Installers of indoor fibre cabling need to join two multimode cords at a patch panel or wall plate, and to change either cord in seconds. The product is a passive simplex SC coupler for keystone openings: one plug enters from the front, one from behind, and their ferrules meet inside. It is fitted from behind the panel and removed by hand. Users tell OM2 multimode ports by their beige colour.

The maker moulds small connector parts and presses strip metal. Its presses fill walls under 0.8 mm only with free-flowing resins, and no long wall under 0.6 mm. Parts with micron tolerances must be bought.

Plugs follow IEC 61754-4. Their ferrules are 2.5 mm in diameter, with room round them for a part up to 4.7 mm. The port passage must be 9.0 to 9.1 by 7.4 to 7.5 mm. The plug's latching shoulders are 6.7 to 6.8 mm across and must be held 6.9 to 7.1 mm from the plane where the ferrules meet.

| Target or limit | Value |
|---|---|
| Yearly volume | 200,000 |
| Panel cut-out | 14.7 x 19.3 mm in 1.5 mm sheet |
| Visible keystone nose | 14.5 x 16 mm |
| Spacing of neighbouring couplers | 19 mm |
| Reach in front of / behind the panel | 10 / 20 mm at most |
| Short pull on either cord | 100 N, dry or damp |
| Matings per port | 500 |
| Insertion loss | under 0.3 dB |
| Release from panel | one finger, under 30 N, no tool |
| Surroundings | indoors, -25 to +70 °C, damp air; plastics V-0 |

---

**What the two pulls ask for**

The cords pull in opposite directions. A pull on the front cord draws the coupler against the panel, where a plain shoulder can take it. A pull on the rear cord tries to drag the coupler out of the panel, so 100 N must pass through every catch: plug to port, port to frame, frame to panel. That is my governing load. The other hard demand is 500 matings on small springy hooks.

I first consider one moulding for frame and port. The panel latch wants a soft, tough plastic; the port wants a stiff one that keeps its size in damp air. I take modulus as 3,000 MPa for dry nylon, 1,100 for damp nylon and 9,000 for PBT with 30% glass. A latch that needs 25 N in dry nylon would need 75 N in the PBT, against a limit of 30. In damp nylon the port's hooks would lose almost two thirds of their stiffness. So I make a nylon frame and a separate PBT adapter that snaps into it.

**Getting hooks into a closed port**

Each port needs two hooks and a tube round the ferrules. I mould these as one insert, with a base 11.3 mm wide. It can't enter through a 9.05 mm passage, so the adapter must open somewhere. A lengthwise split would run the seam through both ports, and a welding error of 0.1 mm would use up the whole tolerance of the passage. I split it across the axis instead, at the plane where the ferrules meet. Each plug passage is then shaped by one core, and both shell halves come from one mould.

The inserts sit back to back in the seam, each flange trapped behind a 0.75 mm web in its shell. The flange is 0.6 thick in a seat 0.65 deep, so the weld closes before the inserts are squeezed. A tongue on one side of each weld face enters a rebate in its twin. Outside it runs a weld ridge 0.4 wide, about 41 mm long in all. That gives about 16 mm² of seam, or 6 MPa at 100 N.

The passage is 9.05 x 7.45 mm between four corner lands without draft; the rest of floor and roof has 0.5 degree. A 3 mm funnel leads in, and a key slot 2 mm wide admits the plug one way up.

**Hooks that open 500 times**

The hooks stand 5.4 mm apart and the plug's shoulders measure up to 6.8, so each must open 0.7. From base to hook face there are 6.25 mm. A parallel arm 0.65 thick would see 3 x 0.65 x 0.7 / (2 x 6.25²) = 1.75% strain, too much for a grade that springs back from about 1.2%. An arm that bends evenly throughout would see 0.65 x 0.7 / 6.25² = 1.16%. I therefore taper its height from about 4.4 mm at the base to 2.65 at a waist. The neck beyond hardly bends; the 3.55 mm before it see 0.65 x 0.7 / (2 x 3.55 x 4.475) = 1.43%. The back of the base falls away by 0.1 toward its ends, so that the base can bow as well. That leaves no margin yet: the bow must supply 0.11 of the 0.7, still to be worked out.

At 100 N each hook carries 50 N. Just behind the waist the arm is 0.65 x 2.85 mm and its middle lies 0.37 outside the load: 27 MPa of tension plus 92 of bending, about 120 against a yield of some 130. The hook face leans back 3 degrees to keep hold as the arm tilts. If the load creeps toward the hook's tip, or the 0.1 radius in its throat bites, the stress passes yield, so this needs a rounder throat, a taller arm and a proof pull.

**Lining up the ferrules**

A plain moulded bore needs clearance, and clearance becomes offset between the fibre cores. A slit sleeve, its free bore a few microns under the ferrule, grips both and centres them. I buy it in zirconia, 2.5 x 3.2 x 11.4 mm, for its wear resistance. It floats 0.1 mm across and 0.4 along in the two tubes, so the plastic doesn't steer it. Lips of 2.8 mm bore keep it in when a ferrule leaves. The tube is 4.7 mm outside, the most a plug allows, which gives a wall of 0.7 round the 3.3 bore.

**Holding the adapter beside a thin wall**

The nose is 14.5 mm wide and the adapter needs an opening of 13.2, so the nose's side walls are just under 0.7 mm. That rules out ABS on our presses; unfilled PA6 V-0 flows well enough. The PBT must flow as freely, for hooks 0.65 thick.

The adapter's collar stops against a wall inside the frame, and something must catch the front of that wall. Moulded tongues on the shell are the obvious choice. But from the hook pocket, 5.45 mm off the axis, to the frame's opening at 6.6 there is only 1.15 mm. A 0.6 tongue would leave 0.55 for both the pocket wall and a gap. A U-shaped clip of 0.2 mm stainless 301 leaves a shell wall of 0.75.

Its two tongues spread to 14.6 mm and spring into side slots in the nose. The frame's wall is 1.6 thick and the tips stand 1.8 from the collar. With 0.2 of play between clip and shell, the adapter has 0.4 of end play. Pressing a tongue in by 0.7 at its knee, 6.8 mm from the root, gives 3 x 190,000 x 0.2 x 0.7 / (2 x 6.8²) = 860 MPa, and contact 3.5 from the root gives about 1,100. The strip must be hard-rolled to yield above that.

**Catching the panel**

A fixed lug hooks over the cut-out's lower edge and a latch snaps in front of the upper one. Two latches would also hold, but the frame could then drop off either edge. The latch is 12 mm wide and 1.6 thick, rooted at the rear, with a ridge 0.9 above the cut-out's edge. If the frame is lifted, the latch's tip lands on the nose after about 1.6 mm, or 1.3 at the ridge; the 2 mm lug still holds by 0.7. Lug and ridge stand 1.7 from the shoulders, for 1.5 sheet.

A beam fixed at its root would need about 45 N at the tip to sink the ridge 0.9. The post and roof behind it bend too, and I estimate 25 N dry and 9 N damp.

**Moulding, stamping and putting together**

The frame comes from a two-plate mould parted at the shoulders, without slides; the latch gap widens to the front and ridge and lug are open to the rear. The shell needs two side slides for the clip's recess. The insert parts through the axis, with two pins that meet at the lip. The clip comes off a progressive die, with folds of 0.8 mm radius, four times its thickness.

The rear shell stands in a nest, weld face up. In go an insert, the sleeve, the second insert with its pegs in the first one's notches, and the front shell, key slots on the same side. The horn bears on the collar's ledges and welds to a collapse of 0.3. After a check that the sleeve floats, the clip springs on from below and the adapter is pushed into the frame from behind until both tongues click. Each coupler then gets a loss test.

**Against the brief**

- Volume: to be tested. At 20 s a shot, the 400,000 shells need 2,200 hours from one cavity; assembly and loss testing are still to be timed.
- Cut-out and nose: met, 14.5 x 16 at the shoulders. The tongues span 14.6 in the 14.7 opening; with the play to one side, one may touch its edge and flex inward a little.
- Spacing: met; the body is 16.8 wide, which leaves 2.2 between neighbours.
- Reach: met, 9.0 in front and 17.5 behind with all play taken up.
- Plug sizes: met at nominal size by the passage at its corner lands and hook faces at 7.0. The 4.7 tube is on its limit and must shrink by the mould's tolerance.
- Colour: met by beige shells.
- 100 N pull: to be tested once changed. The hooks are near yield. The clip's tips press 50 / (0.2 x 3.5) = 71 MPa on the frame, above damp nylon's plain yield of about 45, and rely on local support, so they need folds that bear on over 1.1 mm² each. The tongues' buckling, with only the cut-out's edge to prop them, is to be worked out. The damp latch may sink 0.8 of its 0.9 unless friction helps; it needs a higher ridge, each 0.1 of which adds about 3 N to the dry release force.
- 500 matings: to be tested on first shots, once the base's bow is worked out, because of the hooks' strain.
- Loss: to be tested with reference plugs.
- Finger release: no tool; the force isn't shown. The give of post and roof must be worked out, then the force tested, dry being the worse case.
- Surroundings: V-0 grades are specified, to be rated so at 0.5 mm, the thickness at the ends of the insert's flange; the temperature range is to be tested, with the pull first worked out for 70 °C.

design.py (build123d, millimetres) builds the pieces and their assembly, and ends with product, the parts list, where each made piece names the folder of its shop programs. Its other words: bodies: what moves as one, the first standing still; joins: how the copies of a body hold; flexible: thin and springy; order: each copy with the way it comes from, and how far; show: about six seconds of the product at work; stands: false if it is held, hung or bolted down; mounted: what a wall, door or bench holds; set: formed after fitting; limbs: a latch, tab or flap that bends as part of its piece; carries: the load of its use; yearly: how many are made in a year; spec: the ratings, loads, sizes and flows of such a product; tools: tool points with their payload.

FILE: design.py
"""SC simplex keystone coupler. The optical axis runs along Y; the front port faces -Y."""
from math import radians, tan

from build123d import *


DRAFT = 0.5
CORNER_R, EDGE_R = 0.5, 0.2

# Frame: keystone face 14.5 x 16, for a cut-out of 14.7 x 19.3 in a 1.5 panel
NOSE_W, NOSE_H, NOSE_L = 14.5, 16, 10
BODY_W, BODY_L = 16.8, 10
FRAME_L = NOSE_L + BODY_L
SIDE_SLOT_H = 4.6
CUT_OUT_H = 19.3
PANEL_GAP = 1.7  # from the shoulders to ridge and lug
CATCH_Y = NOSE_L - PANEL_GAP
LATCH_W, LATCH_TIP_Y = 12, 6.3  # the tip passes under the cut-out's edge as the frame swings in
TRACK_TOP, TIP_UNDER, TIP_TOP, RIDGE_TOP = 8, 9.7, 10.7, 12.2  # above the axis
LATCH_TOP = CUT_OUT_H - NOSE_H / 2
RIDGE_LAND, RIDGE_RAKE = 0.2, 8  # its face leans back by the degrees that a pull tilts it
RIDGE_FOOT_Y = CATCH_Y - (RIDGE_TOP - LATCH_TOP) * tan(radians(RIDGE_RAKE))
LATCH_ROOT_Y, LATCH_ROOT_R = 17, 0.6
LUG_W, LUG_L, LUG_H, LUG_LAND = 10, 2.4, 2, 0.8  # higher than the latch can give
WALL_BACK, WALL_T, HOLE_W, HOLE_H = 11.7, 1.6, 13.2, 9.8  # the wall that the adapter clips to
HOLLOW_W, HOLLOW_H = 14.9, 12
CORING_W, ROOF_T, FLOOR_T, FACE_T = 12, 1.5, 1.1, 1.2
RIB_T, RIB_PITCH, RIB_LEAD, RIB_RAMP = 1.2, 4.4, 0.5, 30  # ramp in degrees

# Shell half: SC adapter to IEC 61754-4, passage 9 to 9.1 x 7.4 to 7.5, floor 5.5 to 5.9 behind the hooks' faces, key slot 2
SHELL_W, SHELL_H, SHELL_L = 12.8, 9.3, 13.7
MOUTH_W, MOUTH_L, PORT_W, PORT_H = 9.5, 3, 9.05, 7.45
GUIDE_W = 1  # the parallel corner lands of the passage
KEY_W = 2
KEY_L = 7.9
WEB_Y, WEB_GAP_H, WEB_HOLE_D = 1.4, 4.3, 5
POCKET_IN, POCKET_OUT, POCKET_H = 2.5, 5.45, 5.6
COLLAR_W, COLLAR_L = 14.6, 1.5  # the welding horn bears on its ledges
SEAT_L, SEAT_PLAY, SCAR_ROOM, SCAR_H = 0.65, 0.2, 0.1, 2
STEP_W, STEP_H, STEP_PLAY = 0.5, 0.6, 0.1
REBATE_W = STEP_W + STEP_PLAY
WELD_W, WELD_H, WELD_FLANK = 0.4, 0.3, 30  # flank in degrees

# Latch insert: IEC 61754-4, tube 4.4 to 4.7, hooks 3.8 to 4 wide with their faces 7 from the optical plane
BASE_W, BASE_H, BASE_T, FLANGE_T = 11.3, 6.8, 0.75, 0.6
BASE_RELIEF = 0.1
PEG_X, PEG_W, PEG_H, PEG_LEAD, PEG_PLAY = 1.5, 1, 0.5, 0.1, 0.05
TUBE_D = 4.7  # the largest that a plug takes, so that its wall fills
TUBE_TIP_D, TUBE_L = 4.1, 6.4
BORE_D, BORE_L = 3.3, 5.9
LIP_D, LIP_FUNNEL = 2.8, 0.2
ARM_OUT, ARM_H = 4.05, 4
ROOT_IN, ROOT_T, ROOT_H, ROOT_R = 3.3, 0.65, 4.8, 0.4
WAIST_Y, WAIST_IN, WAIST_T, WAIST_H, WAIST_R = 4.3, 3.05, 0.65, 2.4, 2
NECK_IN, NECK_OUT, NECK_Y = 3.4, 4.3, 6  # clears the plug's shoulders, 6.7 to 6.8 wide; swells outward
HOOK_X = 2.7
HOOK_Y, HOOK_LAND, HOOK_TIP_Y = 7, 0.3, 8.7
HOOK_RAKE, HOOK_R = 3, 0.1  # its face leans back by the degrees that a pull tilts it
WING_T, WING_H = 0.55, 5
WING_RAMP = 0.8

# Split sleeve for 2.5 SC ferrules
SLEEVE_D, FERRULE_D = 3.2, 2.5  # its free bore is a few microns under the ferrule
SLEEVE_L, SLIT_W = 11.4, 0.5

# Clip; places along Y count from the optical plane
CLIP_T, CLIP_R, CLIP_IN_W, CLIP_IN_H = 0.2, 0.8, 12.4, 9.1
PLATE_Y, PLATE_L, PLATE_H, STRAP_L = 6.9, 10, 5.8, 4
RECESS_PLAY, RECESS_H = 0.2, 6.6  # higher than the plate, so that the bowed clip snaps in
WINDOW_L, TONGUE_SLIT = 8, 0.4
TONGUE_H, TONGUE_SPAN, TONGUE_ANGLE = 3.5, 14.6, 8
TONGUE_GAP, TONGUE_FLAT, TONGUE_R = 1.8, 0.8, 2
TONGUE_RISE = (TONGUE_SPAN - CLIP_IN_W) / 2 - CLIP_T
TIP_Y = COLLAR_L + TONGUE_GAP
KNEE_Y = TIP_Y + TONGUE_FLAT
ROOT_Y = KNEE_Y + TONGUE_RISE / tan(radians(TONGUE_ANGLE))

AXIS_Z = NOSE_H / 2 + LUG_H
OPTICAL_Y = WALL_BACK + COLLAR_L
LATCH_PRESS, HOOK_OPEN = 7.5, 9  # degrees
PLUG_PULL = 100  # N


def lean(length):
    """What a drafted wall gains over a length."""
    return length * tan(radians(DRAFT))


def forward(y):
    """The plane across the axis at y, facing the front."""
    return Plane.XZ.offset(-y)


def backward(y):
    """The same plane, facing the rear."""
    return Plane((0, y, 0), x_dir=(1, 0, 0), z_dir=(0, 1, 0))


def latch_plan():
    """The latch from above: widest at the shoulders, where the mould parts."""
    half = LATCH_W / 2
    with BuildSketch() as plan:
        Polygon((0, 0), (half - lean(NOSE_L), 0), (half, NOSE_L), (half - lean(BODY_L), FRAME_L), (0, FRAME_L), align=None)
        mirror(about=Plane.YZ)
    return plan.sketch


def latch_gap():
    """The gap between the latch and the track beneath it, seen along X. It widens to the front, the way the mould opens."""
    with BuildSketch(Plane.YZ) as gap:
        Polygon((0, TRACK_TOP), (LATCH_ROOT_Y, TRACK_TOP + lean(LATCH_ROOT_Y)),
                (LATCH_ROOT_Y, TIP_UNDER - lean(LATCH_ROOT_Y - LATCH_TIP_Y)), (0, TIP_UNDER + lean(LATCH_TIP_Y)), align=None)
        fillet(gap.vertices().group_by(Axis.X)[-1], LATCH_ROOT_R)
    return gap.sketch


def frame_hollow():
    """The room inside the frame, open to the rear."""
    gain = 2 * lean(FRAME_L - WALL_BACK)
    with BuildPart() as hollow:
        # Coring; the roof is thicker than the floor, to carry the latch
        with BuildSketch(forward(FRAME_L)):
            with Locations((0, (FLOOR_T - ROOF_T) / 2)):
                RectangleRounded(CORING_W, NOSE_H - FLOOR_T - ROOF_T, CORNER_R)
        extrude(amount=FRAME_L - FACE_T, taper=DRAFT)
        fillet(hollow.edges().group_by(Axis.Y)[0], EDGE_R)
        # Way for the adapter's collar; the corners left above it stiffen the latch's root
        with BuildSketch(forward(FRAME_L)):
            with Locations((0, FLOOR_T + (HOLLOW_H - NOSE_H) / 2)):
                RectangleRounded(HOLLOW_W, HOLLOW_H, CORNER_R)
        extrude(amount=FRAME_L - WALL_BACK, taper=DRAFT)
        # Ribs above and below guide the adapter and stiffen the latch's root
        with BuildSketch(backward(0)):
            with GridLocations(RIB_PITCH, 0, 2, 1):
                Rectangle(RIB_T, NOSE_H)
        extrude(amount=FRAME_L, taper=DRAFT, mode=Mode.SUBTRACT)
        with BuildSketch(forward(FRAME_L)):
            RectangleRounded(HOLE_W + gain, HOLE_H + gain, CORNER_R)
        extrude(amount=FRAME_L, taper=DRAFT)
        # The ribs' ramped ends lift the clip's bridge as it enters
        with BuildSketch(forward(FRAME_L)):
            Rectangle(2 * RIB_PITCH, HOLE_H + gain + 2 * RIB_LEAD)
        extrude(amount=2 * RIB_LEAD, taper=RIB_RAMP)
    return hollow.part


def make_frame():
    """Origin: the middle of the front face."""
    top = NOSE_H / 2
    with BuildPart() as latch:  # with the low track beneath it
        with BuildSketch(Plane.YZ) as side:
            Polygon((0, top - CORNER_R), (FRAME_L, top - CORNER_R), (FRAME_L, LATCH_TOP - lean(FRAME_L - CATCH_Y)),
                    (RIDGE_FOOT_Y, LATCH_TOP), (CATCH_Y, RIDGE_TOP), (CATCH_Y - RIDGE_LAND, RIDGE_TOP),
                    (LATCH_TIP_Y, TIP_TOP), (LATCH_TIP_Y, top + CORNER_R), (0, top + CORNER_R), align=None)
            fillet(side.vertices().group_by(Axis.X)[-1].sort_by(Axis.Y)[-1], EDGE_R)
        extrude(amount=-LATCH_W)
        extrude(latch_plan(), amount=NOSE_H, mode=Mode.INTERSECT)
        extrude(latch_gap(), amount=LATCH_W, both=True, mode=Mode.SUBTRACT)
        mirror(about=Plane.YZ)
    with BuildPart() as frame:
        with BuildSketch(forward(NOSE_L)):
            RectangleRounded(NOSE_W, NOSE_H, CORNER_R)
        extrude(amount=NOSE_L, taper=DRAFT)
        fillet(frame.edges().group_by(Axis.Y)[0], EDGE_R)
        with BuildSketch(backward(NOSE_L)):
            RectangleRounded(BODY_W, NOSE_H, CORNER_R)
        extrude(amount=BODY_L, taper=DRAFT)
        fillet(frame.edges().group_by(Axis.Y)[-1], EDGE_R)
        add(latch.part)
        # Fixed lug, and the seat for the panel's lower edge
        with BuildSketch(Plane.YZ):
            Polygon((CATCH_Y - LUG_L, CORNER_R - top), (CATCH_Y - LUG_L, -top), (CATCH_Y - LUG_LAND, -top - LUG_H),
                    (CATCH_Y, -top - LUG_H), (CATCH_Y, -top), (NOSE_L, -top), (NOSE_L, CORNER_R - top), align=None)
        extrude(amount=LUG_W / 2, both=True)
        # Side slots, which notch the shoulders; the clip's tongues bear on their ends
        with BuildSketch(backward(0)):
            Rectangle(BODY_W + 2 * CORNER_R, SIDE_SLOT_H)
        extrude(amount=WALL_BACK - WALL_T, taper=DRAFT, mode=Mode.SUBTRACT)
        add(frame_hollow(), mode=Mode.SUBTRACT)
    return frame.part


def clip_outline(height=PLATE_H, play=0):
    """Side plate and strap, seen along X. All play lies to the front, so that the frame can't drag the tongues toward the collar."""
    with BuildSketch(Plane.YZ) as outline:
        with Locations((-PLATE_Y - play / 2, 0)):
            RectangleRounded(PLATE_L + play, height, CORNER_R)
            Rectangle(STRAP_L + play, SHELL_H, align=(Align.CENTER, Align.MAX))
    return outline.sketch


def clip_recess(reach=SHELL_W):
    """What is taken from the shell's sides and bottom for the clip."""
    with BuildPart() as recess:
        extrude(clip_outline(RECESS_H, RECESS_PLAY), amount=reach, both=True)
        with BuildSketch(forward(0)):
            RectangleRounded(CLIP_IN_W, CLIP_IN_H, CLIP_R)
        extrude(amount=SHELL_L, mode=Mode.SUBTRACT)
    return recess.part


def hook_pockets():
    """Room for the two hooks to spring into; its walls stop them."""
    with BuildPart() as pockets:
        with BuildSketch(forward(-SEAT_L)):
            with GridLocations(POCKET_IN + POCKET_OUT, 0, 2, 1):
                RectangleRounded(POCKET_OUT - POCKET_IN, POCKET_H, EDGE_R)
        extrude(amount=SHELL_L - MOUTH_L - SEAT_L, taper=DRAFT)
    return pockets.part


def seat_outline(grow=0):
    """The seat of the inserts' bases, or a line that runs so far outside it."""
    with BuildSketch() as outline:
        RectangleRounded(BASE_W + SEAT_PLAY + 2 * grow, BASE_H + SEAT_PLAY + 2 * grow, CORNER_R + grow)
    return outline.sketch


def weld_ridge():
    """The energy director, outside the tongue."""
    with BuildPart() as ridge:
        with BuildSketch(backward(0)):
            add(seat_outline(REBATE_W + WELD_W))
            add(seat_outline(REBATE_W), mode=Mode.SUBTRACT)
        extrude(amount=WELD_H, taper=WELD_FLANK)
        split(bisect_by=Plane.YZ.offset(STEP_PLAY), keep=Keep.TOP)
    return ridge.part


def make_shell(welded=True):
    """Origin: on the axis, in the weld face. Before welding, the right half of that face bears a ridge."""
    gain = 2 * lean(SHELL_L - COLLAR_L)
    mouth_h = PORT_H + 2 * lean(SHELL_L - WEB_Y)
    with BuildPart() as shell:
        with BuildSketch(forward(0)):
            RectangleRounded(COLLAR_W, SHELL_H + gain, CORNER_R)
        extrude(amount=COLLAR_L)
        with BuildSketch(forward(-COLLAR_L)):
            RectangleRounded(SHELL_W + gain, SHELL_H + gain, CORNER_R)
        extrude(amount=SHELL_L - COLLAR_L, taper=DRAFT)
        fillet(shell.edges().group_by(Axis.Y)[0], EDGE_R)
        # The tongue on the right enters the twin's rebate on the left: it locates, and keeps the melt from the seat
        with BuildSketch(forward(0)):
            add(seat_outline(STEP_W))
            split(bisect_by=Plane.YZ.offset(STEP_PLAY), keep=Keep.TOP)
        extrude(amount=-STEP_H)
        with BuildSketch(forward(0)):
            add(seat_outline(REBATE_W))
            split(bisect_by=Plane.YZ, keep=Keep.BOTTOM)
        extrude(amount=SEAT_L, mode=Mode.SUBTRACT)
        if not welded:
            add(weld_ridge())
        # Seat, a little deeper than the flange so that the weld closes first, with relief for the insert's gate scar
        with BuildSketch(forward(0)):
            add(seat_outline())
            Rectangle(BASE_W + SEAT_PLAY + 2 * SCAR_ROOM, SCAR_H)
        extrude(amount=SEAT_L, both=True, mode=Mode.SUBTRACT)
        # Plug passage: a funnel, then four parallel corners that guide the plug's grip
        with BuildSketch(forward(MOUTH_L - SHELL_L)):
            Rectangle(PORT_W, PORT_H)
        with BuildSketch(forward(-SHELL_L)):
            Rectangle(MOUTH_W, mouth_h)
        loft(ruled=True, mode=Mode.SUBTRACT)
        with BuildSketch(forward(-WEB_Y)):
            Rectangle(PORT_W, PORT_H)
        extrude(amount=SHELL_L, mode=Mode.SUBTRACT)
        # Between the corners, floor and roof have draft, which makes the mouth 0.2 higher
        with BuildSketch(forward(-SHELL_L)):
            Rectangle(PORT_W - 2 * GUIDE_W, mouth_h)
        extrude(amount=WEB_Y - SHELL_L, taper=DRAFT, mode=Mode.SUBTRACT)
        # The insert reaches through the web that holds its base back
        with BuildSketch(forward(0)):
            Rectangle(2 * ARM_OUT, WEB_GAP_H)
            Circle(WEB_HOLE_D / 2)
        extrude(amount=WEB_Y, mode=Mode.SUBTRACT)
        add(hook_pockets(), mode=Mode.SUBTRACT)
        # Key slot
        half = KEY_W / 2
        end = KEY_L - half - SHELL_L
        with BuildSketch():
            with BuildLine():
                Polyline((-half, end), (-half - lean(KEY_L), -SHELL_L), (half + lean(KEY_L), -SHELL_L), (half, end))
                ThreePointArc((half, end), (0, end + half), (-half, end))
            make_face()
        extrude(amount=SHELL_H, dir=(0, 0, 1), mode=Mode.SUBTRACT)
        add(clip_recess(), mode=Mode.SUBTRACT)
    return shell.part


def hook_arm():
    """The right arm, with draft from its middle: slim and close to the line of the plug's pull where it bends, stout at the neck."""
    wing_in = ARM_OUT - WING_T
    throat = (NECK_IN, -HOOK_Y - (NECK_IN - HOOK_X) * tan(radians(HOOK_RAKE)))
    with BuildPart() as arm:
        with BuildSketch() as plan:
            Polygon((ROOT_IN, 0), (WAIST_IN, -WAIST_Y), (NECK_IN, -NECK_Y), throat, (HOOK_X, -HOOK_Y), (HOOK_X, -HOOK_Y - HOOK_LAND),
                    (wing_in, -HOOK_TIP_Y), (ARM_OUT, -HOOK_TIP_Y), (NECK_OUT, -HOOK_Y - HOOK_LAND), (NECK_OUT, -NECK_Y),
                    (WAIST_IN + WAIST_T, -WAIST_Y), (ROOT_IN + ROOT_T, 0), align=None)
            fillet(plan.vertices().group_by(Axis.Y)[1], CORNER_R)
            fillet(plan.vertices().sort_by_distance(throat)[0], HOOK_R)
        extrude(amount=ROOT_H / 2)
        draft(arm.faces().filter_by(Axis.Z, reverse=True), Plane.XY, DRAFT)
        # It narrows from the root to the waist, so that it bends evenly along its length
        with BuildSketch(Plane.YZ) as side:
            Polygon((0, ROOT_H / 2), (-HOOK_TIP_Y, ROOT_H / 2), (-HOOK_TIP_Y, ARM_H / 2), (-NECK_Y, ARM_H / 2),
                    (-WAIST_Y, WAIST_H / 2), align=None)
            fillet(side.vertices().sort_by(Axis.Y)[0], WAIST_R)
        extrude(amount=POCKET_OUT, both=True, mode=Mode.SUBTRACT)
        # Wing, which the ramp of the plug's grip lifts
        with BuildSketch():
            Polygon((wing_in, -HOOK_TIP_Y), (ARM_OUT, -HOOK_TIP_Y), (ARM_OUT, -HOOK_Y), (wing_in, -HOOK_Y - WING_RAMP), align=None)
        extrude(amount=WING_H / 2, taper=DRAFT)
        fillet(arm.edges().group_by(Axis.Z)[-1].filter_by(Axis.Y), EDGE_R)
        mirror(about=Plane.XY)
    return arm.part


def make_insert():
    """Origin: on the axis, in the back of the base."""
    half, rim = BASE_H / 2, BASE_T - lean(BASE_H / 2)
    with BuildPart() as insert:
        with BuildSketch(Plane.YZ):
            Polygon((0, -half), (0, half), (-rim, half), (-BASE_T, 0), (-rim, -half), align=None)
        extrude(amount=BASE_W / 2, both=True)
        fillet(insert.edges().filter_by(Axis.Y), CORNER_R)
        # Flange, which lies behind the shell's web
        with BuildSketch(forward(-FLANGE_T)):
            Rectangle(BASE_W, BASE_H)
            Rectangle(2 * ARM_OUT, WEB_GAP_H - 2 * SEAT_PLAY, mode=Mode.SUBTRACT)
            with GridLocations(POCKET_IN + POCKET_OUT, 0, 2, 1):
                Rectangle(POCKET_OUT - POCKET_IN - 2 * SEAT_PLAY, POCKET_H - 2 * SEAT_PLAY, mode=Mode.SUBTRACT)
        extrude(amount=BASE_T, mode=Mode.SUBTRACT)
        # Hook arms, rounded at their roots
        add([hook_arm(), hook_arm().rotate(Axis.Y, 180)])
        roots = insert.edges(Select.LAST).filter_by_position(Axis.Y, -BASE_T, -rim)
        fillet(roots.filter_by(lambda edge: abs(edge.center().Z) < ARM_H / 2 and WAIST_IN < abs(edge.center().X) < ARM_OUT), ROOT_R)
        # The back falls away beside the tube, so that the base bows with the arms however tight it is seated
        with BuildSketch():
            Polygon((TUBE_D / 2, 0), (BASE_W / 2, -BASE_RELIEF), (BASE_W / 2, 0), align=None)
            mirror(about=Plane.YZ)
        extrude(amount=BASE_H, both=True, mode=Mode.SUBTRACT)
        # Two pegs enter the twin's notches and put the tubes in line
        peg_z = (BASE_H - PEG_W) / 2
        with BuildSketch(forward(0)):
            with Locations((PEG_X, peg_z), (-PEG_X, -peg_z)):
                Rectangle(PEG_W, PEG_W)
        extrude(amount=-PEG_H)
        chamfer(insert.edges().group_by(Axis.Y)[-1], PEG_LEAD)
        with BuildSketch(forward(0)):
            with Locations((-PEG_X, peg_z), (PEG_X, -peg_z)):
                Rectangle(PEG_W + PEG_PLAY, PEG_W + PEG_PLAY)
        extrude(amount=BASE_T, mode=Mode.SUBTRACT)
        # Tube, and its bore with a lead-in for the sleeve and the lip that keeps it in
        with BuildSketch():
            Polygon((0, 0), (0, -TUBE_L), (TUBE_TIP_D / 2, -TUBE_L), (TUBE_D / 2, -BORE_L), (TUBE_D / 2, 0), align=None)
        revolve(axis=Axis.Y)
        with BuildSketch():
            Polygon((0, 0), (0, -TUBE_L), (LIP_D / 2 + LIP_FUNNEL, -TUBE_L), (LIP_D / 2, LIP_FUNNEL - TUBE_L),
                    (LIP_D / 2, -BORE_L), (BORE_D / 2, -BORE_L), (BORE_D / 2, -EDGE_R), (BORE_D / 2 + EDGE_R, 0), align=None)
        revolve(axis=Axis.Y, mode=Mode.SUBTRACT)
    return insert.part


def make_sleeve():
    """Origin: its middle."""
    with BuildPart() as sleeve:
        with BuildSketch(forward(0)):
            Circle(SLEEVE_D / 2)
            Circle(FERRULE_D / 2, mode=Mode.SUBTRACT)
            Rectangle(SLIT_W, SLEEVE_D, align=(Align.CENTER, Align.MIN), mode=Mode.SUBTRACT)
        extrude(amount=SLEEVE_L / 2, both=True)
    return sleeve.part


def make_clip():
    """Origin: that of the shell it sits on."""
    x = (CLIP_IN_W + CLIP_T) / 2
    with BuildPart() as clip:
        # Bridge and side plates
        with BuildSketch(forward(0)):
            RectangleRounded(CLIP_IN_W + 2 * CLIP_T, CLIP_IN_H + 2 * CLIP_T, CLIP_R + CLIP_T)
            RectangleRounded(CLIP_IN_W, CLIP_IN_H, CLIP_R, mode=Mode.SUBTRACT)
        extrude(amount=SHELL_L)
        extrude(clip_outline(), amount=SHELL_W, both=True, mode=Mode.INTERSECT)
        # A tongue stands out of a window in each plate
        with BuildSketch(Plane.YZ):
            with Locations((-PLATE_Y, 0)):
                RectangleRounded(WINDOW_L, TONGUE_H + 2 * TONGUE_SLIT, EDGE_R)
        extrude(amount=SHELL_W, both=True, mode=Mode.SUBTRACT)
        with BuildSketch():
            with BuildLine():
                FilletPolyline((x, -PLATE_Y - WINDOW_L / 2), (x, -ROOT_Y), (x + TONGUE_RISE, -KNEE_Y), (x + TONGUE_RISE, -TIP_Y),
                               radius=TONGUE_R + CLIP_T / 2)
            trace(line_width=CLIP_T)
            mirror(about=Plane.YZ)
        extrude(amount=TONGUE_H / 2, both=True)
    return clip.part


def hook_limb(name, copy, way, side):
    """One hook arm. way: 1 in the front port, -1 in the rear; side: the sign of its x in the insert."""
    root = BASE_T + ROOT_R
    x0, x1 = sorted((side * POCKET_IN, side * POCKET_OUT))
    return {"name": name, "of": copy, "box": [[x0, -SHELL_L, -WING_H], [x1, -root, WING_H]],
            "at": [way * side * (ROOT_IN + ROOT_T / 2), OPTICAL_Y - way * root, AXIS_Z],
            "axis": [0, 0, side], "range": [0, HOOK_OPEN]}


if __name__ == "__main__":
    shell, insert = make_shell(), make_insert()
    front = Location((0, OPTICAL_Y, AXIS_Z))
    rear = Location((0, OPTICAL_Y, AXIS_Z), (0, 0, 180))
    assembly = Compound(children=[
        Location((0, 0, AXIS_Z)) * make_frame(),  # Keystone frame-1
        front * shell,  # Shell half-1
        rear * shell,  # Shell half-2
        front * insert,  # Latch insert-1
        rear * insert,  # Latch insert-2
        front * make_sleeve(),  # Split sleeve-1
        front * make_clip(),  # Spring clip-1
    ])

product = {
    "name": "SC simplex multimode keystone coupler",
    "yearly": 200000,
    "pieces": {
        "Keystone frame": {"folder": "keystone_frame", "material": "PA6 V0", "finish": "#2b2d2b plastic"},
        "Shell half": {"folder": "shell_half", "material": "PBT-GF30 V0", "finish": "#c6c7ab plastic", "set": True},
        "Latch insert": {"folder": "latch_insert", "material": "PBT-GF30 V0", "finish": "#c6c7ab plastic"},
        "Spring clip": {"folder": "spring_clip", "material": "stainless spring steel 301", "finish": "stainless steel", "flexible": True},
        "Split sleeve": {"bought": "zirconia split sleeve 2.5 x 3.2 x 11.4", "material": "zirconia ceramic",
                         "finish": "#e4e0dc plastic", "grams": 0.2},
    },
    "bodies": {"frame": ["Keystone frame-1"]},

    "joins": [["Shell half-1", "Shell half-2", "weld"],  # ultrasonic
              ["Spring clip-1", "Shell half-1", "snap"],
              ["Spring clip-1", "Keystone frame-1", "snap"]],
    "limbs": [{"name": "latch", "of": "Keystone frame-1",
               "box": [[-LATCH_W, 0, (TRACK_TOP + TIP_UNDER) / 2], [LATCH_W, LATCH_ROOT_Y - LATCH_ROOT_R, NOSE_H]],
               "at": [0, LATCH_ROOT_Y - LATCH_ROOT_R, AXIS_Z + (TIP_UNDER + LATCH_TOP) / 2],
               "axis": [1, 0, 0], "range": [0, LATCH_PRESS]},
              hook_limb("front left hook", "Latch insert-1", 1, -1),
              hook_limb("front right hook", "Latch insert-1", 1, 1),
              hook_limb("rear left hook", "Latch insert-2", -1, 1),
              hook_limb("rear right hook", "Latch insert-2", -1, -1)],
    "order": [{"group": "adapter", "steps": [
                  {"put": ["Shell half-2"]},
                  {"put": ["Latch insert-2"], "from": [0, -1, 0], "travel": 12},
                  {"put": ["Split sleeve-1"], "from": [0, -1, 0], "travel": 12},
                  {"put": ["Latch insert-1"], "from": [0, -1, 0], "travel": 12},
                  {"put": ["Shell half-1"], "from": [0, -1, 0], "travel": 15},
                  {"put": ["Spring clip-1"], "from": [0, 0, -1], "travel": 12}]},
              {"put": ["Keystone frame-1"]},
              {"put": ["@adapter"], "from": [0, 1, 0], "travel": 25}],
    "show": [{"move": {"latch": LATCH_PRESS}, "seconds": 1.5},
             {"move": {"latch": 0}, "seconds": 0.5},
             {"move": {"rear left hook": HOOK_OPEN, "rear right hook": HOOK_OPEN}, "seconds": 1.5},
             {"move": {"rear left hook": 0, "rear right hook": 0}, "seconds": 0.5},
             {"move": {"front left hook": HOOK_OPEN, "front right hook": HOOK_OPEN}, "seconds": 1.5},
             {"move": {"front left hook": 0, "front right hook": 0}, "seconds": 0.5}],
    # The rear plug's pull reaches this shell through its hooks
    "carries": [{"on": ["Shell half-2"], "newtons": PLUG_PULL, "way": [0, 1, 0]}],
    "stands": False,
    "mounted": ["Keystone frame-1"],
    "spec": {"grams": 4.6, "size": [BODY_W, 2 * SHELL_L, AXIS_Z + RIDGE_TOP],
             "mates": [["Keystone frame-1", "keystone jack"], ["Shell half-1", "SC adapter"]],
             # With the latch pressed, the frame first tilts off its lug and then draws out to the rear
             "swap": {"pull": [0, 1, 0], "grip": "Keystone frame-1", "release": "latch", "tools": False},
             # A plug's pull on the middle of each hook's face, and the share of it that the panel puts on the latch's ridge
             "loads": [*[{"on": "Latch insert-1", "newtons": PLUG_PULL / 2, "way": [0, -1, 0],
                          "at": [side * (HOOK_X + NECK_IN) / 2, OPTICAL_Y - HOOK_Y, AXIS_Z]} for side in (-1, 1)],
                       {"on": "Keystone frame-1", "newtons": PLUG_PULL * NOSE_H / 2 / CUT_OUT_H, "way": [0, -1, 0],
                        "at": [0, CATCH_Y, AXIS_Z + RIDGE_TOP]}]},
}
